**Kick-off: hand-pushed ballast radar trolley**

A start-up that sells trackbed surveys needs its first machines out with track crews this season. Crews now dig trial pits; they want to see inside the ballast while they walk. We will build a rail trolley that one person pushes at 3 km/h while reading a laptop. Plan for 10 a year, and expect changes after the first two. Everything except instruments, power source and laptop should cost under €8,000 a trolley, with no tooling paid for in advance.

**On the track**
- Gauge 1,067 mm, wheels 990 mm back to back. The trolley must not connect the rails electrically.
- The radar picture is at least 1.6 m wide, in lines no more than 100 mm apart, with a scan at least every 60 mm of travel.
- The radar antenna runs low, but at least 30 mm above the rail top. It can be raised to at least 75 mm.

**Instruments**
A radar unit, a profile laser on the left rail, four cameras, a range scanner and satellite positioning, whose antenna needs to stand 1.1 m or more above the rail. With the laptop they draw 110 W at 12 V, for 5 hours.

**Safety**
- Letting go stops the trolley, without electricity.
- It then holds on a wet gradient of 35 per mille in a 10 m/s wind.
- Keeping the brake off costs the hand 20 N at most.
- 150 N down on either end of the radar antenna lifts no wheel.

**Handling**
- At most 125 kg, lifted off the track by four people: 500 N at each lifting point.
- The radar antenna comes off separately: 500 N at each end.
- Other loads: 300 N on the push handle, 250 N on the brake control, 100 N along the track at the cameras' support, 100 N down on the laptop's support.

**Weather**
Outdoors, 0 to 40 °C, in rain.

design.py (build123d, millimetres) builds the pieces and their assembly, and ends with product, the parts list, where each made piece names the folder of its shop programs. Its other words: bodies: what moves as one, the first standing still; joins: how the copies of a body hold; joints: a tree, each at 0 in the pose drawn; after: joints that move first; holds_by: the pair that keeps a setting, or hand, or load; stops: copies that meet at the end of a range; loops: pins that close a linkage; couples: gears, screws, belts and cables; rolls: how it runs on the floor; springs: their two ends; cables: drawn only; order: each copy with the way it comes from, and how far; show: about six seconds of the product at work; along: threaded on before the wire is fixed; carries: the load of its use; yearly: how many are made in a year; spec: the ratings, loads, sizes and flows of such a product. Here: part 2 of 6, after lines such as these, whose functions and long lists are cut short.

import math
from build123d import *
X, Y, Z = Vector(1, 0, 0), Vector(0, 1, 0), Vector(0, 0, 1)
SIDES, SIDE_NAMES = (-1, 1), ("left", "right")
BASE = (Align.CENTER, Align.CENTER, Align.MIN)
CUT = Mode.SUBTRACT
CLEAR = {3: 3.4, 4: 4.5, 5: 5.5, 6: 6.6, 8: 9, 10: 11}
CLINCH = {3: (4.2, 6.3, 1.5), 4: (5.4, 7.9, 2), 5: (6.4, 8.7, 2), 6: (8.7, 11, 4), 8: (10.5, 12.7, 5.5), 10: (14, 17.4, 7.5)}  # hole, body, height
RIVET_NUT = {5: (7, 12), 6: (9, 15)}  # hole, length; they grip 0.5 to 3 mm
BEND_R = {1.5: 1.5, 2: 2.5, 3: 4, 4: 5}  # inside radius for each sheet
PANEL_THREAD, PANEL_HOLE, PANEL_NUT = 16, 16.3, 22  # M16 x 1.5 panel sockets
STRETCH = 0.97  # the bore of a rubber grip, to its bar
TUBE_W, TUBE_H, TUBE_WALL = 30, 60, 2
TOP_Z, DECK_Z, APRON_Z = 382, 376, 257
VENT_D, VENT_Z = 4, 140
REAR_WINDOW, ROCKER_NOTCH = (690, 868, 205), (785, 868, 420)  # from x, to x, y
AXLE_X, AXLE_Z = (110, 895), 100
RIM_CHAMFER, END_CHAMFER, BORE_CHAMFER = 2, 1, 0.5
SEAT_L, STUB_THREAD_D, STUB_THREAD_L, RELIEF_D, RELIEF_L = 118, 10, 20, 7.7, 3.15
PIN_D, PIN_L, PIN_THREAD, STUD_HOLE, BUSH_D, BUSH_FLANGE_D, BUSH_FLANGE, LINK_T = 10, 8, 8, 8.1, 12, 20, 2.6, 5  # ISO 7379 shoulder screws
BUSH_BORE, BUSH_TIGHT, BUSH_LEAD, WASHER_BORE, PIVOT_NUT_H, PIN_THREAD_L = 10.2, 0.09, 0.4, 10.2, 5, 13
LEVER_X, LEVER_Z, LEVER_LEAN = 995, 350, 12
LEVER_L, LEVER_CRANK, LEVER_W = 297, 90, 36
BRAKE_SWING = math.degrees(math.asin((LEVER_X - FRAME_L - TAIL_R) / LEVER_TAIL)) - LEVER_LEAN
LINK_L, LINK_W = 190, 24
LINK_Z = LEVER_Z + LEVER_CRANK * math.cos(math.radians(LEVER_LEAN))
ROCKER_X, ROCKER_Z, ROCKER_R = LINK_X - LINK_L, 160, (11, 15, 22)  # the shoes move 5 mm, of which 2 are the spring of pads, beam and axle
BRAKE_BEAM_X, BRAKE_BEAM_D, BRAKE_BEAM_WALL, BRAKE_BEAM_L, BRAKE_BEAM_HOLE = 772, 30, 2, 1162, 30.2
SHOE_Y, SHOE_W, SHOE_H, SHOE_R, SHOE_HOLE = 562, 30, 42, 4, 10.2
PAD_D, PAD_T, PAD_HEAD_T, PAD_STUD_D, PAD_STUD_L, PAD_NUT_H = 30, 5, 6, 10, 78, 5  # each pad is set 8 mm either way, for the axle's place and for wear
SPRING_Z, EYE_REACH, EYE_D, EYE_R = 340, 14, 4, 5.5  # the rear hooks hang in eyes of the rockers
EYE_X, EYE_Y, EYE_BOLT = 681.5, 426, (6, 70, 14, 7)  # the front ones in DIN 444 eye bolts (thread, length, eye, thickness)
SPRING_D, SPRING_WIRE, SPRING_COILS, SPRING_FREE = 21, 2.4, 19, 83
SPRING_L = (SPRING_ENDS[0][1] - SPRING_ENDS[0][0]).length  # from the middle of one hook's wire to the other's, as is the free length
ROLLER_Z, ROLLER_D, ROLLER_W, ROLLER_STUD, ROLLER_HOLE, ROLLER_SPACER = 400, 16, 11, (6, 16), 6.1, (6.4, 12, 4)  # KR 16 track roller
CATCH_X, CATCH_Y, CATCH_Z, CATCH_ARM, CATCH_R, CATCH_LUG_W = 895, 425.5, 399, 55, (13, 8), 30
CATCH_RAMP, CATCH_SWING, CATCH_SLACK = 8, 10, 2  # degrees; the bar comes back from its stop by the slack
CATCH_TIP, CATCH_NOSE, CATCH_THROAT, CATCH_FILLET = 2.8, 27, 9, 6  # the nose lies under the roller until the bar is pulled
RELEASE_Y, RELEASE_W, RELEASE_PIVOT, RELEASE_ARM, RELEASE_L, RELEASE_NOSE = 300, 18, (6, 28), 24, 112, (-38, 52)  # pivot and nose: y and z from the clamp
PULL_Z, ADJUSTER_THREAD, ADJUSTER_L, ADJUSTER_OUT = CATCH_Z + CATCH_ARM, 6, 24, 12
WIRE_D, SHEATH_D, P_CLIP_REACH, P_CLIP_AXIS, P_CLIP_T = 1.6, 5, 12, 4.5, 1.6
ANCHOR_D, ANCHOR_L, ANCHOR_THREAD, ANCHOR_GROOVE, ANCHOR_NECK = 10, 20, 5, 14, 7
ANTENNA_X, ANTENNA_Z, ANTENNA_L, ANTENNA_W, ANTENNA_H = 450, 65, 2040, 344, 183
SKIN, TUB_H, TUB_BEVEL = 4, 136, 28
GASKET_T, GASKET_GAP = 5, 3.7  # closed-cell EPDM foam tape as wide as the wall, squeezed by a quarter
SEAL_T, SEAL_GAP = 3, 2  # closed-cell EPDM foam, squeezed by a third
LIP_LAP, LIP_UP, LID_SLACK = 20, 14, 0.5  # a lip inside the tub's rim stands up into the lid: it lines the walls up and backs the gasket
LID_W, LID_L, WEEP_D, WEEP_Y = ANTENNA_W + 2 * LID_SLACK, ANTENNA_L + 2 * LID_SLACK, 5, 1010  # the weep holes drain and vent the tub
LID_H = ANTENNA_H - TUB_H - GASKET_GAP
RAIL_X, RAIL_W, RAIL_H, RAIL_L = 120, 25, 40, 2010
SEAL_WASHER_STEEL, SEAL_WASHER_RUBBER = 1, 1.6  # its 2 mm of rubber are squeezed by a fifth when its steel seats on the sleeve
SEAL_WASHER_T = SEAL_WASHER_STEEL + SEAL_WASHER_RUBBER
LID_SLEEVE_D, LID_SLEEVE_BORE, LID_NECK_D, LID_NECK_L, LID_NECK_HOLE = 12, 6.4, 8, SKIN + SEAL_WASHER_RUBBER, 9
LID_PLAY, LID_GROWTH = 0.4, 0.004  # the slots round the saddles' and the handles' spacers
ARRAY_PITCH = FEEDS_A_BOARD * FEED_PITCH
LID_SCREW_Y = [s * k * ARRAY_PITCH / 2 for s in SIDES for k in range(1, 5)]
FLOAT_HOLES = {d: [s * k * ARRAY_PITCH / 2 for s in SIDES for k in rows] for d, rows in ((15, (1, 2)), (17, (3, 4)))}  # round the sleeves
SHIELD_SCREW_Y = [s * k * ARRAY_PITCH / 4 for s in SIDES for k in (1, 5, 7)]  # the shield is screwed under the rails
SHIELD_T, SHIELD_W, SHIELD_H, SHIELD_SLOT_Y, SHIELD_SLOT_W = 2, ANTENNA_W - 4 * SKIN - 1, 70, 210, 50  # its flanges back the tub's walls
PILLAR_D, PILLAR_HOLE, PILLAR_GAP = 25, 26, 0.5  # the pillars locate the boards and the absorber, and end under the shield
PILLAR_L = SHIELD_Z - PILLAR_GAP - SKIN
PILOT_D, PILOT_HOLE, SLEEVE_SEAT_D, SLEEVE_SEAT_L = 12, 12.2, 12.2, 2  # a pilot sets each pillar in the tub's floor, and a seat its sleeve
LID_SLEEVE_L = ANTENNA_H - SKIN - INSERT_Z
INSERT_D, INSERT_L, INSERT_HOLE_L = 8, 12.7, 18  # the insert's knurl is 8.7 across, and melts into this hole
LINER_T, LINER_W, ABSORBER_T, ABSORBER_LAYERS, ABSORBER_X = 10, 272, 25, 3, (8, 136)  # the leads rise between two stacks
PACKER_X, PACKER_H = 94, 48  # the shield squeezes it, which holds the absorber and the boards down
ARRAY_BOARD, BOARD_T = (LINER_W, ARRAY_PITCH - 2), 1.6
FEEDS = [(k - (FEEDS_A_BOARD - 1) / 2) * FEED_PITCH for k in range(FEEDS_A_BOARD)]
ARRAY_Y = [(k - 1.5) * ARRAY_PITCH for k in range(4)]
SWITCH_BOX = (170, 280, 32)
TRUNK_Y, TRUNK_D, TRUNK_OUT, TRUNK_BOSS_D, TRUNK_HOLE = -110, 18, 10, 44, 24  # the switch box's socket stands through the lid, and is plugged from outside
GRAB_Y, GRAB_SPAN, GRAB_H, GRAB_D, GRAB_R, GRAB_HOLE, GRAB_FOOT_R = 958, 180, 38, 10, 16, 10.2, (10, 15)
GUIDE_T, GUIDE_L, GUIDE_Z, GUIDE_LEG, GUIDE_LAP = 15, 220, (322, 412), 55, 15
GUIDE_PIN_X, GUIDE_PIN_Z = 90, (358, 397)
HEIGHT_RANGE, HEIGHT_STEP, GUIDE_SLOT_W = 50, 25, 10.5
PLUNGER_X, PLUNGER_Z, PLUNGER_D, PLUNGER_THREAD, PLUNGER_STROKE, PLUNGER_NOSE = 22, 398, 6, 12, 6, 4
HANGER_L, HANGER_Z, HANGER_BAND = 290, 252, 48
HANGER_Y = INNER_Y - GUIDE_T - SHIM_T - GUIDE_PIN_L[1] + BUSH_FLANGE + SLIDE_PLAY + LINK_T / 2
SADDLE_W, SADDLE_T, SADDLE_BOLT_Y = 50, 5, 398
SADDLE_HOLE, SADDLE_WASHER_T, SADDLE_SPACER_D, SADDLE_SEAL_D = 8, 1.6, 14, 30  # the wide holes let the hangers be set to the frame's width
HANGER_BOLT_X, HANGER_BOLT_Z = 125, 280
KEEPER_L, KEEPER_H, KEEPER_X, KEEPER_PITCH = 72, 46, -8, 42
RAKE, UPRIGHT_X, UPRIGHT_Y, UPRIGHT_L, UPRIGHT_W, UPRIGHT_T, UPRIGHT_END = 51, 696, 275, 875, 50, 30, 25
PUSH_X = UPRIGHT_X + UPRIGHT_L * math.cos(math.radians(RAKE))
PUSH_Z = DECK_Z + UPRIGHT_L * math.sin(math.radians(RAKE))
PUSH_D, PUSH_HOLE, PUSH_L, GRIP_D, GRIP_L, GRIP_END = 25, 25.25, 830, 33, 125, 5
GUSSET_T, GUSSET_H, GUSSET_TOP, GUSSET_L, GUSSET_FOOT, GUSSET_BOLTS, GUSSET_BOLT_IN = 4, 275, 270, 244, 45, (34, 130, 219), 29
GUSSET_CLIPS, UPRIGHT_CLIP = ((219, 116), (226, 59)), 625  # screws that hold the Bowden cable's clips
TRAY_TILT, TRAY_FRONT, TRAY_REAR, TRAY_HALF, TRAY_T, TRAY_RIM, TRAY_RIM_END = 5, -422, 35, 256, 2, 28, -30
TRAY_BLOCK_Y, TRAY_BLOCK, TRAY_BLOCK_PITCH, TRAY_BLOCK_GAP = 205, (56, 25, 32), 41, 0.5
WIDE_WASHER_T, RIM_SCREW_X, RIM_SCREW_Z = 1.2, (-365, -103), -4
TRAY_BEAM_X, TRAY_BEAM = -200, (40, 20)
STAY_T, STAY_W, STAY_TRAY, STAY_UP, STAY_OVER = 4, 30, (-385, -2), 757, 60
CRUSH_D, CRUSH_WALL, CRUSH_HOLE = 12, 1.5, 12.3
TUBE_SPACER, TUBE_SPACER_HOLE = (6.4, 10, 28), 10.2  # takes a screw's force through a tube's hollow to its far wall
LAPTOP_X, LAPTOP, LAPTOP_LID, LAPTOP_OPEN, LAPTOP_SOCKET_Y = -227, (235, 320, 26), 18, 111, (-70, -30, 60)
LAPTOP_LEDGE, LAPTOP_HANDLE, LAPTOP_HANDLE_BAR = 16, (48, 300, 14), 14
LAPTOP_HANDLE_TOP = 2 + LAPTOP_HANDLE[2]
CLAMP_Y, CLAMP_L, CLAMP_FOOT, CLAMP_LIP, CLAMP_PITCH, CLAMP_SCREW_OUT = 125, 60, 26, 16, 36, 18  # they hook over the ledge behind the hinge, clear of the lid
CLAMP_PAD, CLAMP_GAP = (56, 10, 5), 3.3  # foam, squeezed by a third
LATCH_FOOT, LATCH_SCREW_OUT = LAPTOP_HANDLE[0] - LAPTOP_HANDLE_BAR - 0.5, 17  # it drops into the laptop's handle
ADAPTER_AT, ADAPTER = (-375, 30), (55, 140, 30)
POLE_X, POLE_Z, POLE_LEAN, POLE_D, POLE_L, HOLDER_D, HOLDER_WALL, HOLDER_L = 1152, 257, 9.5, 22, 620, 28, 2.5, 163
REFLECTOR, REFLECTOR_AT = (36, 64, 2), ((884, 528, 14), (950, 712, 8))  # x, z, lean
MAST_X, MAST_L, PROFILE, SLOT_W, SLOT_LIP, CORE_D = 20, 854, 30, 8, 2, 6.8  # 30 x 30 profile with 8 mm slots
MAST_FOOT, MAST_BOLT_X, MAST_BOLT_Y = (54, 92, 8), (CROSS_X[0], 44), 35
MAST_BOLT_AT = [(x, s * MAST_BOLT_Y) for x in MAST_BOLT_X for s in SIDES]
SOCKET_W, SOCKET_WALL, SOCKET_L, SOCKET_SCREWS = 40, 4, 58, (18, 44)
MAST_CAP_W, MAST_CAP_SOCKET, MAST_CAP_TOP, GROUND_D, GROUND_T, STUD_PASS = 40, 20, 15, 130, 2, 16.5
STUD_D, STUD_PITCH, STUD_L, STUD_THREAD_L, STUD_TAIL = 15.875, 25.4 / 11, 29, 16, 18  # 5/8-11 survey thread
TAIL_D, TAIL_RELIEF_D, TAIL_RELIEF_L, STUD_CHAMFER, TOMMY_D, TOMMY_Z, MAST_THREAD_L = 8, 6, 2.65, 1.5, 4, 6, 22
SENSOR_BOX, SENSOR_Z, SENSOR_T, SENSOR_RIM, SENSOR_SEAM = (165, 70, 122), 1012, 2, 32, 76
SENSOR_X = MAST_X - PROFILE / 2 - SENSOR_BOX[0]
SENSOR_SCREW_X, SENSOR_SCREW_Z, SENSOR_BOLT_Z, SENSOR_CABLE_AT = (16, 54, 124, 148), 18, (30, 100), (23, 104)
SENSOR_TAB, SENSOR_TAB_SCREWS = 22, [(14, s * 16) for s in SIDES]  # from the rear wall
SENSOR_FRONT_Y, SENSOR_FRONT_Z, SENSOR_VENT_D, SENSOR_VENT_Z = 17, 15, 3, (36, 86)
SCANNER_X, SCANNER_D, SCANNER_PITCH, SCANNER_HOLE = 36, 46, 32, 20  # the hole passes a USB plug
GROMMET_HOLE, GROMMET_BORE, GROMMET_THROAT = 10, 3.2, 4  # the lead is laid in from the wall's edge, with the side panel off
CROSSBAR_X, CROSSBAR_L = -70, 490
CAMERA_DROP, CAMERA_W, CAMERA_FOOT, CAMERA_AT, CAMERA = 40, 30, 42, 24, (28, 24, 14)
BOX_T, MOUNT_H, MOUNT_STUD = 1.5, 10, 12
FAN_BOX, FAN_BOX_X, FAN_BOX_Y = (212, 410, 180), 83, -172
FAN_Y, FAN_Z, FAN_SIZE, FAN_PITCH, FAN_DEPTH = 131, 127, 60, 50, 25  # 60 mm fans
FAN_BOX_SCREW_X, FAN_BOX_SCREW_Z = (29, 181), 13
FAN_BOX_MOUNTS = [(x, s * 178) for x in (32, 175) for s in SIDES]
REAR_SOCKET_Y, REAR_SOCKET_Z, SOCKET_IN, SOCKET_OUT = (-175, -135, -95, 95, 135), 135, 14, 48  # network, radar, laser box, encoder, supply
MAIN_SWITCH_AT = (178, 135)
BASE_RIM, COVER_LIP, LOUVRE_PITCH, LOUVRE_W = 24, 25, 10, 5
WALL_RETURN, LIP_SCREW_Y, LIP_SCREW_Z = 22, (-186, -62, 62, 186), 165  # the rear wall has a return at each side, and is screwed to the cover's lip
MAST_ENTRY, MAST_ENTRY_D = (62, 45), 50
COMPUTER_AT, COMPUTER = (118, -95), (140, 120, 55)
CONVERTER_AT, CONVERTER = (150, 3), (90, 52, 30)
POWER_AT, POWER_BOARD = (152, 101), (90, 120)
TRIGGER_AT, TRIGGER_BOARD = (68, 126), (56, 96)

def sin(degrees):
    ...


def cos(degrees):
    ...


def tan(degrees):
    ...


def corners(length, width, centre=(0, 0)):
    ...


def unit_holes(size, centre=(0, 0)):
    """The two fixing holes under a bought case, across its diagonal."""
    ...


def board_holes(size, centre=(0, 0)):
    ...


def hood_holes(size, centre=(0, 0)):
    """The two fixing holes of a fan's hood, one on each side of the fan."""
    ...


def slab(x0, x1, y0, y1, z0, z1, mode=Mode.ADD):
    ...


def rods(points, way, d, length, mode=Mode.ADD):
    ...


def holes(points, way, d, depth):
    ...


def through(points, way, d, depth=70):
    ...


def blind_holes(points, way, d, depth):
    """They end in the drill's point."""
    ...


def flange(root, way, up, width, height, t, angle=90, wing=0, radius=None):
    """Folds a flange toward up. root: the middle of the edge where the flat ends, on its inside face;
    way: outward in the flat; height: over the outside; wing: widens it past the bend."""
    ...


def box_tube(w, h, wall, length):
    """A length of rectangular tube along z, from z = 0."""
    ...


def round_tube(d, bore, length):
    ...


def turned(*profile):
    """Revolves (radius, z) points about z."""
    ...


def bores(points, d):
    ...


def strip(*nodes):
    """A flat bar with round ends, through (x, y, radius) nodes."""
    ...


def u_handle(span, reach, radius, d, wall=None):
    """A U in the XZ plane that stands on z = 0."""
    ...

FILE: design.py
def make_brake_rocker():
    top, low = (0, LINK_Z - ROCKER_Z), (BRAKE_BEAM_X - ROCKER_X, AXLE_Z - ROCKER_Z)
    with BuildPart() as rocker:
        with BuildSketch(Plane.XZ):
            strip((*top, ROCKER_R[0]), (0, 0, ROCKER_R[1]), (*low, ROCKER_R[2]))
            with Locations((0, SPRING_Z - ROCKER_Z)):
                SlotCenterPoint((-EYE_REACH / 2, 0), (0, 0), 2 * EYE_R)
            bores([(0, 0)], BUSH_D)
            bores([top], STUD_HOLE)
            bores([(-EYE_REACH, SPRING_Z - ROCKER_Z)], EYE_D)
            bores([(0, ROLLER_Z - ROCKER_Z)], ROLLER_HOLE)
            bores([low], BRAKE_BEAM_HOLE)
        extrude(amount=LINK_T / 2, both=True)
    return rocker.part


def make_brake_beam():
    with BuildPart() as tube:
        round_tube(BRAKE_BEAM_D, BRAKE_BEAM_D - 2 * BRAKE_BEAM_WALL, BRAKE_BEAM_L)
        through([(0, 0, BRAKE_BEAM_L / 2 + s * SHOE_Y) for s in SIDES], X, SHOE_HOLE)
    return tube.part


def make_beam_plug():
    with BuildPart() as plug:
        r, bore = BRAKE_BEAM_D / 2, BRAKE_BEAM_D / 2 - BRAKE_BEAM_WALL
        turned((0, 0), (bore - 1.5, 0), (bore - 1.5, -10), (bore - 0.3, -10), (bore + 0.3, -8), (bore + 0.3, 0), (r, 0), (r, 2), (r - 1, 3), (0, 3))
    return plug.part


def make_brake_shoe():  # the pad's stud pins it to the beam
    with BuildPart() as shoe:
        with BuildSketch():
            RectangleRounded(SHOE_H, SHOE_H, SHOE_R)
            Circle(BRAKE_BEAM_HOLE / 2, mode=CUT)
        extrude(amount=SHOE_W)
        through([(0, 0, SHOE_W / 2)], X, SHOE_HOLE)
    return shoe.part


def make_pad_stud():  # the pad is bonded to z = 0
    r, neck, end, c = PAD_STUD_D / 2, PAD_HEAD_T + RELIEF_L, PAD_HEAD_T + PAD_STUD_L, END_CHAMFER
    with BuildPart() as stud:
        turned((0, 0), (PAD_D / 2, 0), (PAD_D / 2, PAD_HEAD_T), (RELIEF_D / 2, PAD_HEAD_T), (RELIEF_D / 2, neck), (r, neck), (r, end - c), (r - c, end), (0, end))
    return stud.part


def make_brake_pad():
    with BuildPart() as pad:
        Cylinder(PAD_D / 2, PAD_T, align=BASE)
    return pad.part


def make_pivot_bush():
    with BuildPart() as bush:
        bore, seat, end = BUSH_BORE / 2, (BUSH_D + BUSH_TIGHT) / 2, BUSH_FLANGE + LINK_T
        turned((bore, 0), (BUSH_FLANGE_D / 2, 0), (BUSH_FLANGE_D / 2, BUSH_FLANGE), (seat, BUSH_FLANGE), (seat, end - BUSH_LEAD), (seat - BUSH_LEAD, end),
               (bore, end))
    return bush.part


def make_slide_washer():
    with BuildPart() as washer:
        round_tube(BUSH_FLANGE_D, WASHER_BORE, BUSH_FLANGE)
    return washer.part


def make_brake_spring():
    with BuildPart() as spring:
        round_tube(SPRING_D, SPRING_D - 2 * SPRING_WIRE, SPRING_L)
    return spring.part


def make_eye_bolt():  # the eye lies about the y axis
    d, length, eye, t = EYE_BOLT
    with BuildPart() as bolt:
        shank(d, length)
        rods([(0, -t / 2, 0)], Y, eye, t)
        through([(0, 0, 0)], Y, d)
    return bolt.part


def make_spring_anchor():
    r, neck, low, high = ANCHOR_D / 2, ANCHOR_NECK / 2, ANCHOR_GROOVE - 1.5, ANCHOR_GROOVE + 1.5
    with BuildPart() as anchor:
        turned((0, -LINK_T), (ANCHOR_THREAD / 2, -LINK_T), (ANCHOR_THREAD / 2, 0), (r, 0), (r, low), (neck, low), (neck, high), (r, high),
               (r, ANCHOR_L), (0, ANCHOR_L))
        hex_socket(4, ANCHOR_L, 3)
    return anchor.part


def rocker_turn(swing):
    """How far the rockers turn when the brake lever swings back."""
    arm = LINK_Z - ROCKER_Z
    x, z = LEVER_X + LEVER_CRANK * sin(LEVER_LEAN + swing) - ROCKER_X, LEVER_Z + LEVER_CRANK * cos(LEVER_LEAN + swing) - ROCKER_Z
    span = math.hypot(x, z)
    return math.degrees(math.atan2(x, z) - math.acos((arm ** 2 + span ** 2 - LINK_L ** 2) / (2 * arm * span)))


RELEASE_SWING = 2 * math.degrees(math.asin(CATCH_ARM * sin(CATCH_SWING) / 2 / RELEASE_ARM))
NIPPLE_AT = RELEASE_ARM * sin(RELEASE_SWING / 2), RELEASE_ARM * cos(RELEASE_SWING / 2)
BRAKE_HELD = BRAKE_SWING - CATCH_SLACK
ROLLER_HELD = Vector(ROCKER_X - CATCH_X, ROCKER_Z - CATCH_Z) + Vector(0, ROLLER_Z - ROCKER_Z).rotate(Axis.Z, -rocker_turn(BRAKE_HELD))  # from the catch's pivot


def make_brake_catch():  # as it lies dropped on the deck's edge; its pivot is the z axis, and y is up
    up_ramp = Vector(-sin(CATCH_RAMP), cos(CATCH_RAMP))
    touch = ROLLER_HELD - Vector(cos(CATCH_RAMP), sin(CATCH_RAMP)) * (ROLLER_D / 2)
    foot = touch - up_ramp * (CATCH_THROAT - 1)
    tip, foot, throat = (point.rotate(Axis.Z, CATCH_SWING) for point in (touch + up_ramp * CATCH_TIP, foot, foot + X * (2 * ROLLER_D)))
    hub, deck_edge = Vector(0, -CATCH_R[0]), Vector(ROCKER_NOTCH[1] - CATCH_X, DECK_Z - CATCH_Z)
    nose, chin = tip - X * CATCH_NOSE, hub + (deck_edge - hub) * 2
    with BuildPart() as catch:
        with BuildSketch() as outline:
            Polygon((0, CATCH_ARM), (-CATCH_R[1], CATCH_ARM), (-CATCH_R[0], 0), throat, foot, tip, nose, nose - Y * CATCH_THROAT, chin, hub,
                    (CATCH_R[0], 0), (CATCH_R[1], CATCH_ARM), align=None)
            for corner, radius in (((-CATCH_R[0], 0), CATCH_FILLET), (throat, CATCH_FILLET), (foot, CATCH_FILLET), (tip, 1), (nose, 3),
                                   (nose - Y * CATCH_THROAT, 3), (chin, CATCH_FILLET)):
                fillet(outline.vertices().sort_by_distance(corner)[0], radius)
            with Locations((0, CATCH_ARM)):
                Circle(CATCH_R[1])
            with Locations((0, 0)):
                Circle(CATCH_R[0])
            bores([(0, 0)], BUSH_D)
            bores([(0, CATCH_ARM)], ANCHOR_THREAD)
        extrude(amount=LINK_T)
    return catch.part


def make_roller_stud():  # its shoulder is z = 0
    top = ROLLER_W + 1.2
    with BuildPart() as stud:
        turned((0, 0), (6, 0), (6, 0.55), (5, 0.55), (5, top - 0.55), (6, top - 0.55), (6, top), (0, top))
        shank(*ROLLER_STUD)
        hex_socket(4, top, 3)
    return stud.part


def make_catch_roller():
    with BuildPart() as roller:
        with Locations((0, 0, 0.6)):
            round_tube(ROLLER_D, 10.06, ROLLER_W)
    return roller.part


def make_release_bracket():  # clamps on the push bar, which is the y axis
    half, (y, z), (nose_y, nose_z) = RELEASE_W / 2, RELEASE_PIVOT, RELEASE_NOSE
    with BuildPart() as bracket:
        with BuildSketch(Plane.YZ):
            Polygon((-half, -26), (half, -26), (half, 18), (y + 7, z), (half, z + 7), (nose_y + 12, nose_z + 8), (nose_y, nose_z + 8), (nose_y, nose_z - 8),
                    (nose_y + 12, nose_z - 8), (-half, z + 5), align=None)
        extrude(amount=8, both=True)
        rods([(0, -half, 0)], Y, PUSH_D + 10, RELEASE_W)
        through([(0, 0, 0)], Y, PUSH_D)
        slab(-0.5, 0.5, -half, half, -26, 0, CUT)
        rods([(-8, 0, -21)], X, 5, 16)  # pinch screw
        slab(-4, 4, nose_y + 12, 2 * y + half, PUSH_D / 2 + 5, 2 * nose_z, CUT)
        rods([(-8, y, z)], X, 6, 16)
        holes([(0, nose_y, nose_z)], Y, 2.5, 12)
    return bracket.part


def make_release_lever():  # pressed, it lies along +y from its pivot, the x axis
    drop = GRIP_D / 2 + 2 - RELEASE_PIVOT[1]
    with BuildPart() as lever:
        with BuildSketch(Plane.YZ):
            strip((*NIPPLE_AT, 4), (0, 0, 6), (30, drop + 3, 3))
            Circle(3.03, mode=CUT)
        extrude(amount=3.9, both=True)
        with BuildSketch(Plane.XY.offset(drop)):
            with Locations((0, 22)):
                RectangleRounded(20, RELEASE_L - 22, 8, align=(Align.CENTER, Align.MIN))
        extrude(amount=6)
    return lever.part


def make_cable_adjuster():  # the face of its lock nut is z = 0
    r = ADJUSTER_THREAD / 2
    with BuildPart() as adjuster:
        turned((1.25, ADJUSTER_OUT - ADJUSTER_L), (r, ADJUSTER_OUT - ADJUSTER_L), (r, ADJUSTER_OUT), (5, ADJUSTER_OUT), (5, ADJUSTER_OUT + 10),
               (SHEATH_D / 2 + 0.2, ADJUSTER_OUT + 10), (SHEATH_D / 2 + 0.2, ADJUSTER_OUT + 2), (1.25, ADJUSTER_OUT + 2))
        hexagon(HEX_AF[ADJUSTER_THREAD], 0, 4)
        holes([(0, 0, 0)], Z, 2.5, 4)
    return adjuster.part


def make_p_clip():  # the cable runs along x, on the +y side of the screw
    with BuildPart() as clip:
        slab(-6, 6, -6, P_CLIP_REACH, 0, P_CLIP_T)
        rods([(-6, P_CLIP_REACH, P_CLIP_AXIS)], X, 2 * P_CLIP_AXIS - 0.4, 12)
        through([(0, P_CLIP_REACH, P_CLIP_AXIS)], X, SHEATH_D + 0.2)
        holes([(0, 0, 0)], Z, CLEAR[5], P_CLIP_T)
    return clip.part


# Antenna. Its pieces lie along y.

PILLAR_AT, SHIELD_SCREW_AT = ([(s * RAIL_X, y) for s in SIDES for y in places] for places in (LID_SCREW_Y, SHIELD_SCREW_Y))


def tub_section(inset):
    """The tub's outline along the track, moved in by inset."""
    half, slant = ANTENNA_W / 2 - inset, TUB_BEVEL - inset * (1 - tan(22.5))
    with BuildSketch(Plane.XZ) as section:
        Polygon((-half, TUB_H), (-half, inset + slant), (slant - half, inset), (half - slant, inset), (half, inset + slant), (half, TUB_H), align=None)
        fillet([v for v in section.vertices() if v.Y < TUB_H - 1], 2 * SKIN - inset)
    return section.sketch


def lid_section(inset):
    with BuildSketch(Plane.XZ) as section:
        Rectangle(LID_W - 2 * inset, LID_H - inset, align=(Align.CENTER, Align.MIN))
        fillet(section.vertices().group_by(Axis.Y)[-1], 2 * SKIN - inset)
    return section.sketch


def make_antenna_tub():
    with BuildPart() as tub:
        extrude(tub_section(0), ANTENNA_L / 2, both=True)
        extrude(tub_section(SKIN), ANTENNA_L / 2, both=True, mode=CUT)
        holes(corners(2 * RAIL_X, 2 * WEEP_Y), Z, WEEP_D, SKIN)
        holes(PILLAR_AT, Z, PILOT_HOLE, SKIN)
    return tub.part


def make_tub_end():
    with BuildPart() as end:
        extrude(tub_section(SKIN), SKIN / 2, both=True)
    return end.part


def make_side_lip():
    with BuildPart() as lip:
        Box(SKIN, ANTENNA_L - 2 * SKIN, LIP_LAP + LIP_UP, align=BASE)
    return lip.part


def make_end_lip():
    with BuildPart() as lip:
        Box(ANTENNA_W - 4 * SKIN, SKIN, LIP_LAP + LIP_UP, align=BASE)
    return lip.part


SADDLE_BOLT_AT = corners(2 * RAIL_X, 2 * SADDLE_BOLT_Y)
RAIL_BOLT_AT = sorted(SADDLE_BOLT_AT + corners(2 * RAIL_X, 2 * GRAB_Y))  # the saddles and the handles are screwed through the lid into the rails
FEED_Y = [y + at for at in ARRAY_Y for y in FEEDS]


def make_antenna_lid():
    with BuildPart() as lid:
        extrude(lid_section(0), LID_L / 2, both=True)
        extrude(lid_section(SKIN), LID_L / 2, both=True, mode=CUT)
        with BuildSketch():
            for x, y in RAIL_BOLT_AT:
                with Locations((x, y)):
                    SlotCenterToCenter(round(LID_GROWTH * abs(y)), SADDLE_SPACER_D + LID_PLAY, rotation=90)
        extrude(amount=LID_H, mode=CUT)
        holes(PILLAR_AT, Z, LID_NECK_HOLE, LID_H)
        holes([(0, TRUNK_Y)], Z, TRUNK_HOLE, LID_H)
    return lid.part


def make_lid_end():
    with BuildPart() as end:
        extrude(lid_section(SKIN), SKIN / 2, both=True)
    return end.part


def make_lid_gasket():
    with BuildPart() as gasket:
        with BuildSketch():
            Rectangle(ANTENNA_W, ANTENNA_L)
            Rectangle(ANTENNA_W - 2 * SKIN, ANTENNA_L - 2 * SKIN, mode=CUT)
        extrude(amount=GASKET_T)
    return gasket.part


def make_antenna_pillar():  # it stands on z = 0
    r, pilot, c = PILLAR_D / 2, PILOT_D / 2, BORE_CHAMFER
    with BuildPart() as pillar:
        turned((0, -SKIN), (pilot - c, -SKIN), (pilot, c - SKIN), (pilot, 0), (r, 0), (r, PILLAR_L), (0, PILLAR_L))
        holes([(0, 0, PILLAR_L)], -Z, SLEEVE_SEAT_D, SLEEVE_SEAT_L)
        blind_holes([(0, 0, PILLAR_L - SLEEVE_SEAT_L)], -Z, INSERT_D, INSERT_HOLE_L)
    return pillar.part


def make_antenna_liner():
    with BuildPart() as liner:
        with BuildSketch():
            RectangleRounded(LINER_W, RAIL_L, 5)
            with Locations(*[(x * LINER_W / 2 / RAIL_X, y) for x, y in PILLAR_AT]):
                SlotCenterToCenter(LINER_W - 2 * RAIL_X, PILLAR_D + 1, mode=CUT)
        extrude(amount=LINER_T)
    return liner.part


def make_array_board():  # the middle pillars locate it; the notches at its ends leave 1.5 mm for the tub to shrink
    with BuildPart() as board:
        with BuildSketch():
            Rectangle(*ARRAY_BOARD)
            bores([(s * RAIL_X, k * ARRAY_BOARD[1] / 2) for s in SIDES for k in (-1, 0, 1)], PILLAR_HOLE)
        extrude(amount=BOARD_T)
    return board.part


def make_absorber():
    inner, outer = ABSORBER_X
    with BuildPart() as foam:
        with BuildSketch():
            with Locations((inner, 0)):
                RectangleRounded(outer - inner, RAIL_L, 5, align=(Align.MIN, Align.CENTER))
            bores([(RAIL_X, y) for y in LID_SCREW_Y], PILLAR_HOLE)
        extrude(amount=ABSORBER_T)
    return foam.part


def make_absorber_packer():
    with BuildPart() as foam:
        Box(ABSORBER_T, len(ARRAY_Y) * ARRAY_PITCH, PACKER_H, align=BASE)
    return foam.part


def make_antenna_shield():
    flat = SHIELD_W / 2 - BEND_R[SHIELD_T] - SHIELD_T
    with BuildPart() as shield:
        with BuildSketch():
            Rectangle(2 * flat, RAIL_L)
            for d, places in FLOAT_HOLES.items():
                bores([(s * RAIL_X, y) for s in SIDES for y in places], d)
            bores(SHIELD_SCREW_AT, CLEAR[5])
            bores(unit_holes(SWITCH_BOX), CLEAR[4])
            with Locations(*[(0, s * SHIELD_SLOT_Y) for s in SIDES]):
                RectangleRounded(SWITCH_BOX[0], SHIELD_SLOT_W, 8, mode=CUT)
        extrude(amount=SHIELD_T)
        for s in SIDES:
            flange((s * flat, 0, 0), X * s, -Z, RAIL_L, SHIELD_H, SHIELD_T)
    return shield.part


RAIL_NUT_Y = sorted({y for _, y in RAIL_BOLT_AT})


def make_antenna_rail():
    with BuildPart() as tube:
        box_tube(RAIL_W, RAIL_H, TUBE_WALL, RAIL_L)
        for d, places in FLOAT_HOLES.items():
            through([(0, 0, RAIL_L / 2 + y) for y in places], Y, d)
        holes([(0, 0, RAIL_L / 2 + y) for y in RAIL_NUT_Y], Y, RIVET_NUT[6][0], RAIL_H)
        holes([(0, 0, RAIL_L / 2 + y) for y in SHIELD_SCREW_Y], -Y, RIVET_NUT[5][0], RAIL_H)
    return tube.part


def make_lid_sleeve():  # stands on a pillar's insert, clear of shield and rail, and carries the lid on its shoulder
    bore, r, neck, top = LID_SLEEVE_BORE / 2, LID_SLEEVE_D / 2, LID_NECK_D / 2, LID_SLEEVE_L + LID_NECK_L
    with BuildPart() as sleeve:
        turned((bore, 0), (r - BORE_CHAMFER, 0), (r, BORE_CHAMFER), (r, LID_SLEEVE_L), (neck, LID_SLEEVE_L), (neck, top), (bore, top))
    return sleeve.part


def make_trunk_seal():
    with BuildPart() as ring:
        round_tube(TRUNK_BOSS_D, TRUNK_D + 1, SEAL_T)
    return ring.part


def make_antenna_handle():
    with BuildPart() as handle:
        u_handle(GRAB_SPAN, GRAB_H, GRAB_R, GRAB_D)
    return handle.part


def make_handle_foot():
    """The handle's leg stands in the hole at its origin."""
    reach = RAIL_X - GRAB_SPAN / 2
    with BuildPart() as foot:
        with BuildSketch():
            strip((0, 0, GRAB_FOOT_R[0]), (reach, 0, GRAB_FOOT_R[1]))
            bores([(0, 0)], GRAB_HOLE)
            bores([(reach, 0)], CLEAR[6])
        extrude(amount=SADDLE_T)
    return foot.part


def make_sealing_washer():
    """Its rubber face is z = 0, and lies round the sleeve."""
    with BuildPart() as washer:
        round_tube(19, 6.1, SEAL_WASHER_T)
        holes([(0, 0, 0)], Z, LID_NECK_D, SEAL_WASHER_RUBBER)
    return washer.part


SADDLE_Y, LID_Z = HANGER_Y - LINK_T / 2, ANTENNA_Z + ANTENNA_H
SADDLE_Z = LID_Z + SEAL_GAP
KEEPER_AT = [KEEPER_X + s * KEEPER_PITCH / 2 for s in SIDES]
KEEPER_Z = HANGER_Z + KEEPER_H / 2 + 2

def make_saddle():
    """The angle's heel lies on the x axis, its foot toward +y."""
    with BuildPart() as angle:
        with BuildSketch(Plane.YZ):
            Rectangle(SADDLE_W, SADDLE_T, align=Align.MIN)
            Rectangle(SADDLE_T, SADDLE_W, align=Align.MIN)
        extrude(amount=HANGER_L / 2, both=True)
        holes([(s * RAIL_X, SADDLE_Y - SADDLE_BOLT_Y, 0) for s in SIDES], Z, SADDLE_HOLE, SADDLE_T)
        holes([(s * HANGER_BOLT_X, 0, HANGER_BOLT_Z - SADDLE_Z) for s in SIDES], Y, CLINCH[10][0], SADDLE_T)
        holes([(x, 0, KEEPER_Z - SADDLE_Z) for x in KEEPER_AT], Y, CLINCH[6][0], SADDLE_T)
    return angle.part


def make_saddle_seal():
    with BuildPart() as ring:
        round_tube(SADDLE_SEAL_D, SADDLE_SPACER_D, SEAL_T)
    return ring.part


def make_hanger_plate():
    low, high = GUIDE_PIN_Z[0] - HEIGHT_RANGE - HANGER_Z, GUIDE_PIN_Z[1] - HANGER_Z
    with BuildPart() as plate:
        with BuildSketch(Plane.XZ):
            RectangleRounded(HANGER_L, HANGER_BAND, 3, align=(Align.CENTER, Align.MIN))
            RectangleRounded(GUIDE_L, GUIDE_Z[1] - HANGER_Z, 3, align=(Align.CENTER, Align.MIN))
            with Locations(*[(s * GUIDE_PIN_X, (low + high) / 2) for s in SIDES]):
                SlotOverall(high - low + PIN_D, GUIDE_SLOT_W, rotation=90, mode=CUT)
            bores([(s * PLUNGER_X, PLUNGER_Z - HANGER_Z - drop) for s in SIDES for drop in range(0, HEIGHT_RANGE + 1, HEIGHT_STEP)], CLEAR[PLUNGER_D])
            bores([(s * HANGER_BOLT_X, HANGER_BOLT_Z - HANGER_Z) for s in SIDES], CLEAR[10])
            bores([(x, KEEPER_Z - HANGER_Z) for x in KEEPER_AT], CLEAR[6])
        extrude(amount=LINK_T / 2, both=True)
    return plate.part


def make_keeper_plate():
    with BuildPart() as plate:
        with BuildSketch(Plane.XZ):
            RectangleRounded(KEEPER_L, KEEPER_H, 2)
            bores([(s * KEEPER_PITCH / 2, 0) for s in SIDES], CLEAR[6])
        extrude(amount=LINK_T / 2, both=True)
    return plate.part


def make_plunger_body():
    """The guide plate's outer face is z = 0."""
    with BuildPart() as body:
        turned((0, -GUIDE_T - PLUNGER_NOSE), (6, -GUIDE_T - PLUNGER_NOSE), (6, 0), (7, 0), (7, 42), (0, 42))
        hexagon(17, 0, 7)
        through([(0, 0, 0)], Z, PLUNGER_D + 0.06, 100)
        holes([(0, 0, 10)], Z, 8.6, 4 + PLUNGER_STROKE)
    return body.part


def make_plunger_pin():
    tip = -GUIDE_T - PLUNGER_NOSE - PLUNGER_STROKE
    with BuildPart() as pin:
        r = PLUNGER_D / 2
        turned((0, tip), (r - 0.5, tip), (r, tip + 0.5), (r, 10), (4.2, 10), (4.2, 14), (r, 14), (r, 42), (7, 42), (7, 54), (12, 58), (12, 64), (9, 67),
               (0, 68))
    return pin.part


# Handle and tray


def make_left_upright():
    with BuildPart() as tube:
        with BuildSketch(Plane.XY.offset(-UPRIGHT_W)):
            Rectangle(UPRIGHT_W, UPRIGHT_T)
            Rectangle(UPRIGHT_W - 2 * TUBE_WALL, UPRIGHT_T - 2 * TUBE_WALL, mode=CUT)
        extrude(amount=UPRIGHT_W + UPRIGHT_L + UPRIGHT_END)
        split(bisect_by=Plane((0, 0, 0), z_dir=(-cos(RAKE), 0, sin(RAKE))))
        through([(0, 0, UPRIGHT_L)], Y, PUSH_HOLE)
    return tube.part


def make_right_upright():
    with BuildPart() as tube:
        add(make_left_upright())
        through([(0, 0, STAY_UP)], Y, CRUSH_HOLE)
        holes([(0, 0, UPRIGHT_CLIP)], -Y, CLEAR[5], UPRIGHT_T)
        holes([(0, 0, UPRIGHT_CLIP)], Y, TUBE_SPACER_HOLE, UPRIGHT_T)
    return tube.part


def make_crush_tube():
    with BuildPart() as tube:
        round_tube(CRUSH_D, CRUSH_D - 2 * CRUSH_WALL, UPRIGHT_T)
    return tube.part


def make_tube_plug():
    with BuildPart() as plug:
        slab(-UPRIGHT_W / 2, UPRIGHT_W / 2, -UPRIGHT_T / 2, UPRIGHT_T / 2, 0, 3)
        chamfer(plug.edges().group_by(Axis.Z)[-1], 1.5)
        slab(TUBE_WALL - UPRIGHT_W / 2, UPRIGHT_W / 2 - TUBE_WALL, TUBE_WALL - UPRIGHT_T / 2, UPRIGHT_T / 2 - TUBE_WALL, -10, 0)
        slab(4 - UPRIGHT_W / 2, UPRIGHT_W / 2 - 4, 4 - UPRIGHT_T / 2, UPRIGHT_T / 2 - 4, -10, 0, CUT)
    return plug.part


def make_push_bar():
    with BuildPart() as tube:
        round_tube(PUSH_D, PUSH_D - 2 * TUBE_WALL, PUSH_L)
    return tube.part


def make_grip(length):
    with BuildPart() as grip:
        Cylinder(GRIP_D / 2, length, align=BASE)
        fillet(grip.edges().sort_by(Axis.Z)[-1], GRIP_END)
        holes([(0, 0, 0)], Z, STRETCH * PUSH_D, length - GRIP_END)
    return grip.part


def gusset(inward):
    """Its outer face lies on y = 0; the foot is folded toward inward."""
    bend = BEND_R[GUSSET_T] + GUSSET_T
    toe = bend / tan(RAKE)
    with BuildSketch(Plane.XZ) as outline:
        Polygon((toe, bend), (GUSSET_L, bend), (GUSSET_TOP, GUSSET_H), (GUSSET_H / tan(RAKE), GUSSET_H), align=None)
    extrude(outline.sketch, GUSSET_T, dir=Y * inward)
    flange(((toe + GUSSET_L) / 2, inward * GUSSET_T, bend), -Z, Y * inward, GUSSET_L - toe, GUSSET_FOOT, GUSSET_T)
    holes([(x, inward * GUSSET_BOLT_IN, 0) for x in GUSSET_BOLTS], Z, CLEAR[8], GUSSET_T)


def make_left_gusset():
    with BuildPart() as plate:
        gusset(1)
    return plate.part


def make_right_gusset():
    with BuildPart() as plate:
        add(make_left_gusset())
        mirror(about=Plane.XZ, mode=Mode.REPLACE)
        holes([(x, 0, z) for x, z in GUSSET_CLIPS], -Y, CLEAR[5], GUSSET_T)
    return plate.part


def make_reflector():
    with BuildPart() as plate:
        with BuildSketch(Plane.XZ):
            RectangleRounded(REFLECTOR[0], REFLECTOR[1], 2)
        extrude(amount=REFLECTOR[2] / 2, both=True)
    return plate.part


TRAY_TOP = PUSH_D / 2 + TRAY_T
TRAY_BLOCK_AT = corners(TRAY_BLOCK_PITCH, 2 * TRAY_BLOCK_Y)
CLAMP_X, LATCH_X = LAPTOP_X - LAPTOP_LEDGE, LAPTOP_X + LAPTOP[0] + LAPTOP_HANDLE[0] - LAPTOP_HANDLE_BAR
CLAMP_AT = [(CLAMP_X - CLAMP_SCREW_OUT, s * CLAMP_Y + a * CLAMP_PITCH / 2) for s in SIDES for a in SIDES]
LATCH_AT = [(LATCH_X - LATCH_SCREW_OUT, 0)]


def make_tray():
    """The push bar's axis is the y axis."""
    bend = BEND_R[TRAY_T] + TRAY_T
    front, half = TRAY_FRONT + bend, TRAY_HALF - bend
    with BuildPart() as tray:
        with BuildSketch(Plane.XY.offset(PUSH_D / 2)) as top:
            with Locations((front, 0)):
                Rectangle(TRAY_REAR - front, 2 * half, align=(Align.MIN, Align.CENTER))
            fillet(top.vertices().group_by(Axis.X)[-1], 10)
            bores(TRAY_BLOCK_AT, CLEAR[5])
            bores(CLAMP_AT, CLINCH[4][0])
            bores(LATCH_AT, CLINCH[5][0])
            bores(unit_holes(ADAPTER, ADAPTER_AT), CLEAR[4])
        extrude(amount=TRAY_T)
        flange((front, 0, PUSH_D / 2), -X, -Z, 2 * half, TRAY_RIM, TRAY_T)
        for s in SIDES:
            flange(((front + TRAY_RIM_END) / 2, s * half, PUSH_D / 2), Y * s, -Z, TRAY_RIM_END - front, TRAY_RIM, TRAY_T)
        holes([(STAY_TRAY[0], half, STAY_TRAY[1])], Y, CLEAR[6], bend)
        holes([(x, -half, RIM_SCREW_Z) for x in RIM_SCREW_X], -Y, CLEAR[5], bend)
    return tray.part


TRAY_BEAM_L = 2 * (TRAY_HALF - TRAY_T)


def make_tray_beam():  # joins the two rims, so that the one stay holds the tray against twisting
    with BuildPart() as tube:
        box_tube(*TRAY_BEAM, TUBE_WALL, TRAY_BEAM_L)
        holes([(0, 0, TRAY_BEAM_L / 2)], -Y, VENT_D, TRAY_BEAM[1])
    return tube.part


def make_tray_block():
    """A saddle that draws the tray down on the push bar, whose axis is the z axis."""
    length, width, height = TRAY_BLOCK
    with BuildPart() as block:
        with BuildSketch():
            with Locations((0, PUSH_D / 2 - TRAY_BLOCK_GAP)):
                RectangleRounded(length, height, 2, align=(Align.CENTER, Align.MAX))
            Circle(PUSH_D / 2, mode=CUT)
            Rectangle(PUSH_D, PUSH_D, align=(Align.CENTER, Align.MIN), mode=CUT)
        extrude(amount=width)
        through([(s * TRAY_BLOCK_PITCH / 2, 0, width / 2) for s in SIDES], Y, CLEAR[5])
    return block.part


TRAY_PLACE = Pos(PUSH_X, 0, PUSH_Z) * Rot(0, TRAY_TILT, 0)
STAY_FROM = (TRAY_PLACE * Pos(STAY_TRAY[0], 0, STAY_TRAY[1])).position
STAY_TO = Vector(UPRIGHT_X + STAY_UP * cos(RAKE), 0, DECK_Z + STAY_UP * sin(RAKE))
STAY_L = (STAY_TO - STAY_FROM).length


def make_tray_stay():
    with BuildPart() as stay:
        with BuildSketch(Plane.XZ):
            with Locations((-STAY_W / 2, 0)):
                RectangleRounded(STAY_W / 2 + STAY_L + STAY_OVER, STAY_W, 8, align=(Align.MIN, Align.CENTER))
            bores([(0, 0)], CLEAR[6])
            bores([(STAY_L, 0)], CLEAR[8])
        extrude(amount=STAY_T / 2, both=True)
    return stay.part


def hook(height, foot):
    """Its web lies against y = 0 and its lip reaches over what is this high; the foot points to +y."""
    bend, top = BEND_R[TRAY_T] + TRAY_T, height + CLAMP_GAP + TRAY_T
    slab(-CLAMP_L / 2, CLAMP_L / 2, 0, TRAY_T, bend, top - bend)
    flange((0, TRAY_T, bend), -Z, Y, CLAMP_L, foot, TRAY_T)
    flange((0, 0, top - bend), Z, -Y, CLAMP_L, CLAMP_LIP, TRAY_T)


def make_laptop_clamp():
    with BuildPart() as clamp:
        hook(LAPTOP[2], CLAMP_FOOT)
        holes([(s * CLAMP_PITCH / 2, CLAMP_SCREW_OUT, 0) for s in SIDES], Z, CLEAR[4], TRAY_T)
    return clamp.part


def make_laptop_latch():  # its foot stops the laptop, its lip holds the laptop's handle down
    with BuildPart() as latch:
        hook(LAPTOP_HANDLE_TOP, LATCH_FOOT)
        holes([(0, LATCH_SCREW_OUT, 0)], Z, CLEAR[5], TRAY_T)
    return latch.part


def make_clamp_pad():
    with BuildPart() as pad:
        with BuildSketch():
            RectangleRounded(CLAMP_PAD[0], CLAMP_PAD[1], 1)
        extrude(amount=CLAMP_PAD[2])
    return pad.part


def make_laptop():
    """The hinge's edge lies on the y axis."""
    depth, width, height = LAPTOP
    r, back = LAPTOP_LID / 2, LAPTOP_OPEN - 90
    with BuildPart() as base:
        with BuildSketch():
            with Locations((-LAPTOP_LEDGE, 0)):
                RectangleRounded(depth + LAPTOP_LEDGE, width, 8, align=(Align.MIN, Align.CENTER))
        extrude(amount=height)
        fillet(base.edges().group_by(Axis.Z)[-1], 2)
        reach, span, thick = LAPTOP_HANDLE
        with BuildSketch(Plane((depth, 0, LAPTOP_HANDLE_TOP))):  # carrying handle
            RectangleRounded(2 * reach, span, 24)
            RectangleRounded(2 * (reach - LAPTOP_HANDLE_BAR), span - 2 * LAPTOP_HANDLE_BAR, 10, mode=CUT)
        extrude(amount=-thick)
        slab(40, 150, -138, 138, height - 3, height, CUT)
        with Locations((95, 0, height - 3)):
            with GridLocations(21, 45, 5, 6):
                Box(17, 41, 2, align=BASE)  # rows of keys
        slab(165, 220, -45, 45, height - 1, height, CUT)
        slab(0, 2 * r, -49, 49, height, height + r)
        rods([(r, -49, height + r)], Y, 2 * r, 98)
        rods([(r, -70, height + r)], Y, 6, 140)
        with BuildSketch(Plane.XZ):  # the lid opens against this ridge
            Polygon((-9, height - 1), (r - r * cos(back), height - 1), (r - r * cos(back), height + r - r * sin(back)),
                    (r - r * cos(back) - 8 * sin(back), height + r - r * sin(back) + 8 * cos(back)), (-9, height + 11), align=None)
        extrude(amount=CLAMP_Y - CLAMP_L / 2 - 0.5, both=True)
        for y in LAPTOP_SOCKET_Y:
            slab(-LAPTOP_LEDGE - 4, -LAPTOP_LEDGE, y - 9, y + 9, 7, 19)  # sockets
    return base.part


def make_laptop_lid():
    """Shut, it lies along +x from its hinge, the y axis."""
    r, length, width = LAPTOP_LID / 2, LAPTOP[0] - LAPTOP_LID / 2, LAPTOP[1]
    with BuildPart() as lid:
        with BuildSketch(Plane.XY.offset(-r)) as outline:
            Rectangle(length, width, align=(Align.MIN, Align.CENTER))
            fillet(outline.vertices().group_by(Axis.X)[-1], 12)
        extrude(amount=2 * r)
        rods([(0, -width / 2, 0)], Y, 2 * r, width)
        slab(-r, 14, -49.2, 49.2, -r, r, CUT)
        holes([(0, -71, 0)], Y, 6.06, 142)
        slab(28, length - 20, -140, 140, -r, 2 - r, CUT)  # screen
        with BuildSketch(Plane.XY.offset(r)):  # a field sunk in the rubber rim leaves two ovals and two side ribs standing
            with Locations((114, 0)):
                RectangleRounded(176, 296, 12)
            with Locations((157, 0)):
                SlotOverall(118, 58, rotation=90, mode=CUT)
                SlotOverall(106, 46, rotation=90)
            with Locations((80, 0)):
                RectangleRounded(76, 96, 24, mode=CUT)
            with Locations(*[(128, s * 128) for s in SIDES]):
                RectangleRounded(152, 80, 22, mode=CUT)
        extrude(amount=-1.5, mode=CUT)
        slab(length - 26, length + 4, -48, 48, -r + 2, r + 2)  # latch
        slab(14, 30, -65, 65, 0, r + 2)  # hinge cover
    return lid.part


def make_marker_pole():
    """Its collar rests on z = 0."""
    r = POLE_D / 2
    with BuildPart() as pole:
        turned((0, -HOLDER_L), (r, -HOLDER_L), (r, 0), (17, 0), (17, 32), (r, 36), (r, POLE_L - 142), (r + 1.5, POLE_L - 142), (r + 1.5, POLE_L - 7),
               (r - 3, POLE_L), (0, POLE_L))
    return pole.part


# Mast


def profile_outline():
    """The 30 x 30 slotted profile, as points."""
    half, lip = PROFILE / 2, PROFILE / 2 - SLOT_LIP
    side = [(half, 1 - half), (half, -SLOT_W / 2), (lip, -SLOT_W / 2), (lip, -8.25), (10, -8.25), (6, -4), (6, 4), (10, 8.25), (lip, 8.25), (lip, SLOT_W / 2),
            (half, SLOT_W / 2), (half, half - 1)]
    return [(round(x * cos(a) - y * sin(a), 2), round(x * sin(a) + y * cos(a), 2)) for a in (0, 90, 180, 270) for x, y in side]


def slotted_profile(length):
    with BuildSketch() as section:
        Polygon(*profile_outline(), align=None)
        Circle(CORE_D / 2, mode=CUT)
    extrude(section.sketch, length)


def make_mast():
    with BuildPart() as mast:
        slotted_profile(MAST_L)
        holes([(0, 0, MAST_L)], -Z, TAIL_D, MAST_THREAD_L)
    return mast.part


def make_cross_bar():
    with BuildPart() as bar:
        slotted_profile(CROSSBAR_L)
    return bar.part


def make_profile_cap():
    with BuildPart() as cap:
        with BuildSketch():
            RectangleRounded(PROFILE, PROFILE, 2)
        extrude(amount=3)
        r = CORE_D / 2
        turned((0, -10), (r - 0.4, -10), (r + 0.3, -8), (r + 0.3, 0), (0, 0))
    return cap.part


def make_mast_foot():
    length, width, t = MAST_FOOT
    with BuildPart() as plate:
        with BuildSketch():
            RectangleRounded(length, width, 4)
            bores([(x - length / 2, y) for x, y in MAST_BOLT_AT], CLEAR[6])
        extrude(amount=t)
    return plate.part


def make_mast_socket():
    with BuildPart() as tube:
        box_tube(SOCKET_W, SOCKET_W, SOCKET_WALL, SOCKET_L)
        holes([(0, 0, z) for z in SOCKET_SCREWS], -X, CLEAR[6], SOCKET_W)
    return tube.part


def make_mast_cap():
    """Its top face is z = 0, and it is built upside down."""
    with BuildPart() as cap:
        with BuildSketch():
            RectangleRounded(MAST_CAP_W, MAST_CAP_W, 3)
            Circle(STUD_PASS / 2, mode=CUT)
        extrude(amount=MAST_CAP_TOP + MAST_CAP_SOCKET)
        with BuildSketch(Plane.XY.offset(MAST_CAP_TOP)):
            Rectangle(PROFILE + 0.5, PROFILE + 0.5)
        extrude(amount=MAST_CAP_SOCKET, mode=CUT)
    return cap.part


def make_antenna_stud():
    r, tail, neck = STUD_D / 2, TAIL_D / 2, TAIL_RELIEF_D / 2
    with BuildPart() as stud:
        turned((0, -STUD_TAIL), (tail - END_CHAMFER, -STUD_TAIL), (tail, END_CHAMFER - STUD_TAIL), (tail, -TAIL_RELIEF_L), (neck, -TAIL_RELIEF_L), (neck, 0),
               (r, 0), (r, STUD_L - STUD_CHAMFER),
               (r - STUD_CHAMFER, STUD_L), (0, STUD_L))
        through([(0, 0, TOMMY_Z)], Y, TOMMY_D)  # for a tommy bar
    return stud.part


def make_ground_plate():
    with BuildPart() as plate:
        round_tube(GROUND_D, STUD_PASS, GROUND_T)
    return plate.part


def make_satellite_antenna():
    with BuildPart() as antenna:
        with BuildSketch():
            RectangleRounded(60, 60, 8)
        extrude(amount=20)
        chamfer(antenna.edges().group_by(Axis.Z)[-1], 4)
        rods([(30, 0, 7)], X, 8, 8)
        holes([(0, 0, 0)], Z, STUD_D, 15)
    return antenna.part


def make_slot_nut():
    """It bears under the slot's lips at z = 0, and slides along x."""
    with BuildPart() as nut:
        with BuildSketch(Plane.YZ):
            Polygon((-3.9, 1.5), (-3.9, 0), (-7.8, 0), (-7.8, -2.6), (-5, -5.5), (5, -5.5), (7.8, -2.6), (7.8, 0), (3.9, 0), (3.9, 1.5), align=None)
        extrude(amount=8, both=True)
        through([(0, 0, 0)], Z, 6)
    return nut.part


def make_corner_bracket():
    """Its faces lie on z = 0 and x = 0."""
    with BuildPart() as bracket:
        with BuildSketch(Plane.XZ):
            Polygon((0, 0), (30, 0), (30, 4), (4, 30), (0, 30), align=None)
        extrude(amount=12, both=True)
        slab(4, 30, -9, 9, 4, 30, CUT)
        holes([(SENSOR_SCREW_Z, 0, 0)], Z, CLEAR[6], 4)
        holes([(0, 0, SENSOR_SCREW_Z)], X, CLEAR[6], 4)
    return bracket.part


def make_cable_strap():
    with BuildPart() as strap:
        with BuildSketch():
            Polygon((16, -16), (16, 16), (-29, 16), (-29, -16), align=None)
            Polygon((15, -15), (15, 15), (-28, 15), (-28, -15), align=None, mode=CUT)
        extrude(amount=16)
    return strap.part


def make_cable_tie():
    with BuildPart() as tie:
        round_tube(20, 8, 18)
    return tie.part


SENSOR_BEND = BEND_R[SENSOR_T] + SENSOR_T


def sensor_half(height):
    """Floor with two rims, and an end wall at +x; the hood is the same shape upside down."""
    length, width, _ = SENSOR_BOX
    bend = SENSOR_BEND
    start, half = SENSOR_T + 0.5, width / 2 - SENSOR_T
    slab(start, length - bend, bend - half, half - bend, 0, SENSOR_T)
    flange((length - bend, 0, SENSOR_T), X, Z, 2 * (half - bend), height - bend, SENSOR_T, wing=bend)
    for s in SIDES:
        flange(((start + length - bend) / 2, s * (half - bend), SENSOR_T), Y * s, Z, length - bend - start, SENSOR_RIM, SENSOR_T)


def make_sensor_tray():
    length, width, height = SENSOR_BOX
    top = height - SENSOR_T
    with BuildPart() as tray:
        sensor_half(top)
        flange((length - SENSOR_T, 0, top - SENSOR_BEND), Z, -X, width - 2 * (SENSOR_T + SENSOR_BEND), SENSOR_TAB, SENSOR_T)  # the hood hangs on this tab
        holes([(length - x, y, top) for x, y in SENSOR_TAB_SCREWS], -Z, CLINCH[3][0], SENSOR_T)
        tab, root = 2 * SENSOR_FRONT_Y + 14, SENSOR_T + SENSOR_BEND  # the hood's front wall is screwed to this tab
        slab(0, root, -tab / 2 - SENSOR_T, tab / 2 + SENSOR_T, 0, SENSOR_T, CUT)
        flange((root, 0, SENSOR_T), -X, Z, tab, SENSOR_TAB, SENSOR_T)
        holes([(0, s * SENSOR_FRONT_Y, SENSOR_FRONT_Z) for s in SIDES], X, CLINCH[3][0], root)
        through([(x, 0, SENSOR_SCREW_Z) for x in SENSOR_SCREW_X], Y, CLINCH[3][0])
        through([(CROSSBAR_X - SENSOR_X, 0, SENSOR_SCREW_Z)], Y, CLINCH[6][0])
        through([(SENSOR_BOX[0], 0, z) for z in SENSOR_BOLT_Z], X, CLEAR[6], 10)
        through([(SENSOR_BOX[0], *SENSOR_CABLE_AT)], X, GROMMET_HOLE, 10)
        slab(length - SENSOR_T, length, SENSOR_CABLE_AT[0], width / 2, *(SENSOR_CABLE_AT[1] + s * GROMMET_THROAT / 2 for s in SIDES), CUT)
        holes([(SCANNER_X, 0, 0)], Z, SCANNER_HOLE, SENSOR_T)
        holes([(SCANNER_X + s * SCANNER_PITCH / 2, 0, 0) for s in SIDES], Z, CLEAR[3], SENSOR_T)
    return tray.part


SENSOR_TOP_X = (SENSOR_SCREW_X[0], SENSOR_SCREW_X[1], SENSOR_SEAM + 12, SENSOR_SCREW_X[3])


def make_sensor_hood():
    with BuildPart() as hood:
        sensor_half(SENSOR_BOX[2])
        holes(SENSOR_TAB_SCREWS, Z, CLEAR[3], SENSOR_T)
        holes([(SENSOR_BOX[0], s * SENSOR_FRONT_Y, SENSOR_BOX[2] - SENSOR_FRONT_Z) for s in SIDES], -X, CLEAR[3], SENSOR_T)
        through([(SENSOR_BOX[0] - x, 0, SENSOR_SCREW_Z) for x in SENSOR_TOP_X], Y, CLINCH[3][0])
    return hood.part


def sensor_panel(start, end):
    height = SENSOR_BOX[2]
    with BuildSketch(Plane.XZ) as outline:
        RectangleRounded(end - start, height, 1.5, align=Align.MIN)
        bores([(x - start, SENSOR_SCREW_Z) for x in SENSOR_SCREW_X if start < x < end], CLEAR[3])
        bores([(x - start, height - SENSOR_SCREW_Z) for x in SENSOR_TOP_X if start < x < end], CLEAR[3])
        if start < CROSSBAR_X - SENSOR_X < end:
            bores([(CROSSBAR_X - SENSOR_X - start, SENSOR_SCREW_Z)], CLEAR[6])
    extrude(outline.sketch, SENSOR_T / 2, both=True)


def make_sensor_front_panel():
    with BuildPart() as panel:
        sensor_panel(0, SENSOR_SEAM - 0.5)
        through([(x, 0, z) for x in SENSOR_SCREW_X[:2] for z in SENSOR_VENT_Z], Y, SENSOR_VENT_D)
    return panel.part


def make_sensor_rear_panel():
    with BuildPart() as panel:
        sensor_panel(SENSOR_SEAM, SENSOR_BOX[0])
    return panel.part


def make_scanner():
    """It hangs from z = 0."""
    r = SCANNER_D / 2
    with BuildPart() as scanner:
        turned((0, 14), (5, 14), (5, 0), (r, 0), (r, -18), (r - 2, -20), (r - 2, -39), (34, -44), (34, -49), (0, -49))
        holes([(s * SCANNER_PITCH / 2, 0, 0) for s in SIDES], -Z, 3, 8)
    return scanner.part


def make_camera_bracket():
    """It swings about the x axis; its inside face lies on x = 0."""
    r = BEND_R[SENSOR_T]
    with BuildPart() as bracket:
        with BuildSketch(Plane.YZ):
            Circle(CAMERA_W / 2)
            Rectangle(CAMERA_W, CAMERA_DROP - r, align=(Align.CENTER, Align.MAX))
            Circle(3.2, mode=CUT)
        extrude(amount=-SENSOR_T)
        flange((0, 0, r - CAMERA_DROP), -Z, X, CAMERA_W, CAMERA_FOOT, SENSOR_T)
        through([(CAMERA_AT, 0, -CAMERA_DROP)], Z, CLEAR[6], 10)  # for the camera's 1/4-20 screw
    return bracket.part


def make_camera():
    """It hangs from z = 0 and looks down."""
    length, width, height = CAMERA
    with BuildPart() as camera:
        with BuildSketch():
            RectangleRounded(length, width, 4)
        extrude(amount=-height)
        rods([(0, 0, -height)], -Z, 16, 5)
        holes([(0, 0, -height - 5)], Z, 12, 2)
        rods([(length / 2, 0, -height / 2)], X, 7, 4)
        holes([(0, 0, 0)], -Z, 6.35, 9)
    return camera.part


# Fan box. Its origin is the middle of its lower front edge.

FAN_SCREWS = [hole for s in SIDES for hole in corners(FAN_PITCH, FAN_PITCH, (s * FAN_Y, FAN_Z))]
HOOD_AT = [hole for s in SIDES for hole in hood_holes(FAN_SIZE, (s * FAN_Y, FAN_Z))]
BOX_BEND = BEND_R[BOX_T] + BOX_T


def make_fan_box_base():
    length, width, height = FAN_BOX
    start, end, half = BOX_T + 0.5, length - BOX_T - BOX_BEND, width / 2 - BOX_T - BOX_BEND
    low, top = BASE_RIM + 4, height - BOX_BEND - 1
    with BuildPart() as base:
        with BuildSketch():
            with Locations((start, 0)):
                Rectangle(end - start, 2 * half, align=(Align.MIN, Align.CENTER))
            bores(FAN_BOX_MOUNTS, CLEAR[6])
            bores(unit_holes(COMPUTER, COMPUTER_AT) + unit_holes(CONVERTER, CONVERTER_AT), CLEAR[4])
            bores(board_holes(POWER_BOARD, POWER_AT) + board_holes(TRIGGER_BOARD, TRIGGER_AT), CLINCH[3][0])
            bores([MAST_ENTRY], MAST_ENTRY_D)
        extrude(amount=BOX_T)
        for s in SIDES:
            flange(((start + end) / 2, s * half, BOX_T), Y * s, Z, end - start, BASE_RIM, BOX_T)
        flange((end, 0, BOX_T), X, Z, 2 * half, top, BOX_T)
        for s in SIDES:
            flange((end + BEND_R[BOX_T], s * half, (low + top) / 2), Y * s, -X, top - low, WALL_RETURN, BOX_T)
        holes([(end, y, LIP_SCREW_Z) for y in LIP_SCREW_Y], X, CLINCH[4][0], BOX_BEND)
        through([(x, 0, FAN_BOX_SCREW_Z) for x in FAN_BOX_SCREW_X], Y, CLINCH[4][0], width)
        with BuildSketch(Plane.YZ.offset(end)):
            with Locations(*[(y, REAR_SOCKET_Z) for y in REAR_SOCKET_Y]):
                Circle(PANEL_HOLE / 2)
            with Locations(MAIN_SWITCH_AT):
                Rectangle(12.8, 19.1)  # cut-out of a 19 x 13 rocker switch
            with Locations((0, REAR_SOCKET_Z - 10)):
                with GridLocations(LOUVRE_PITCH, 0, 13, 1):
                    SlotOverall(56, LOUVRE_W, rotation=90)  # air outlet
        extrude(amount=BOX_BEND, mode=CUT)
    return base.part
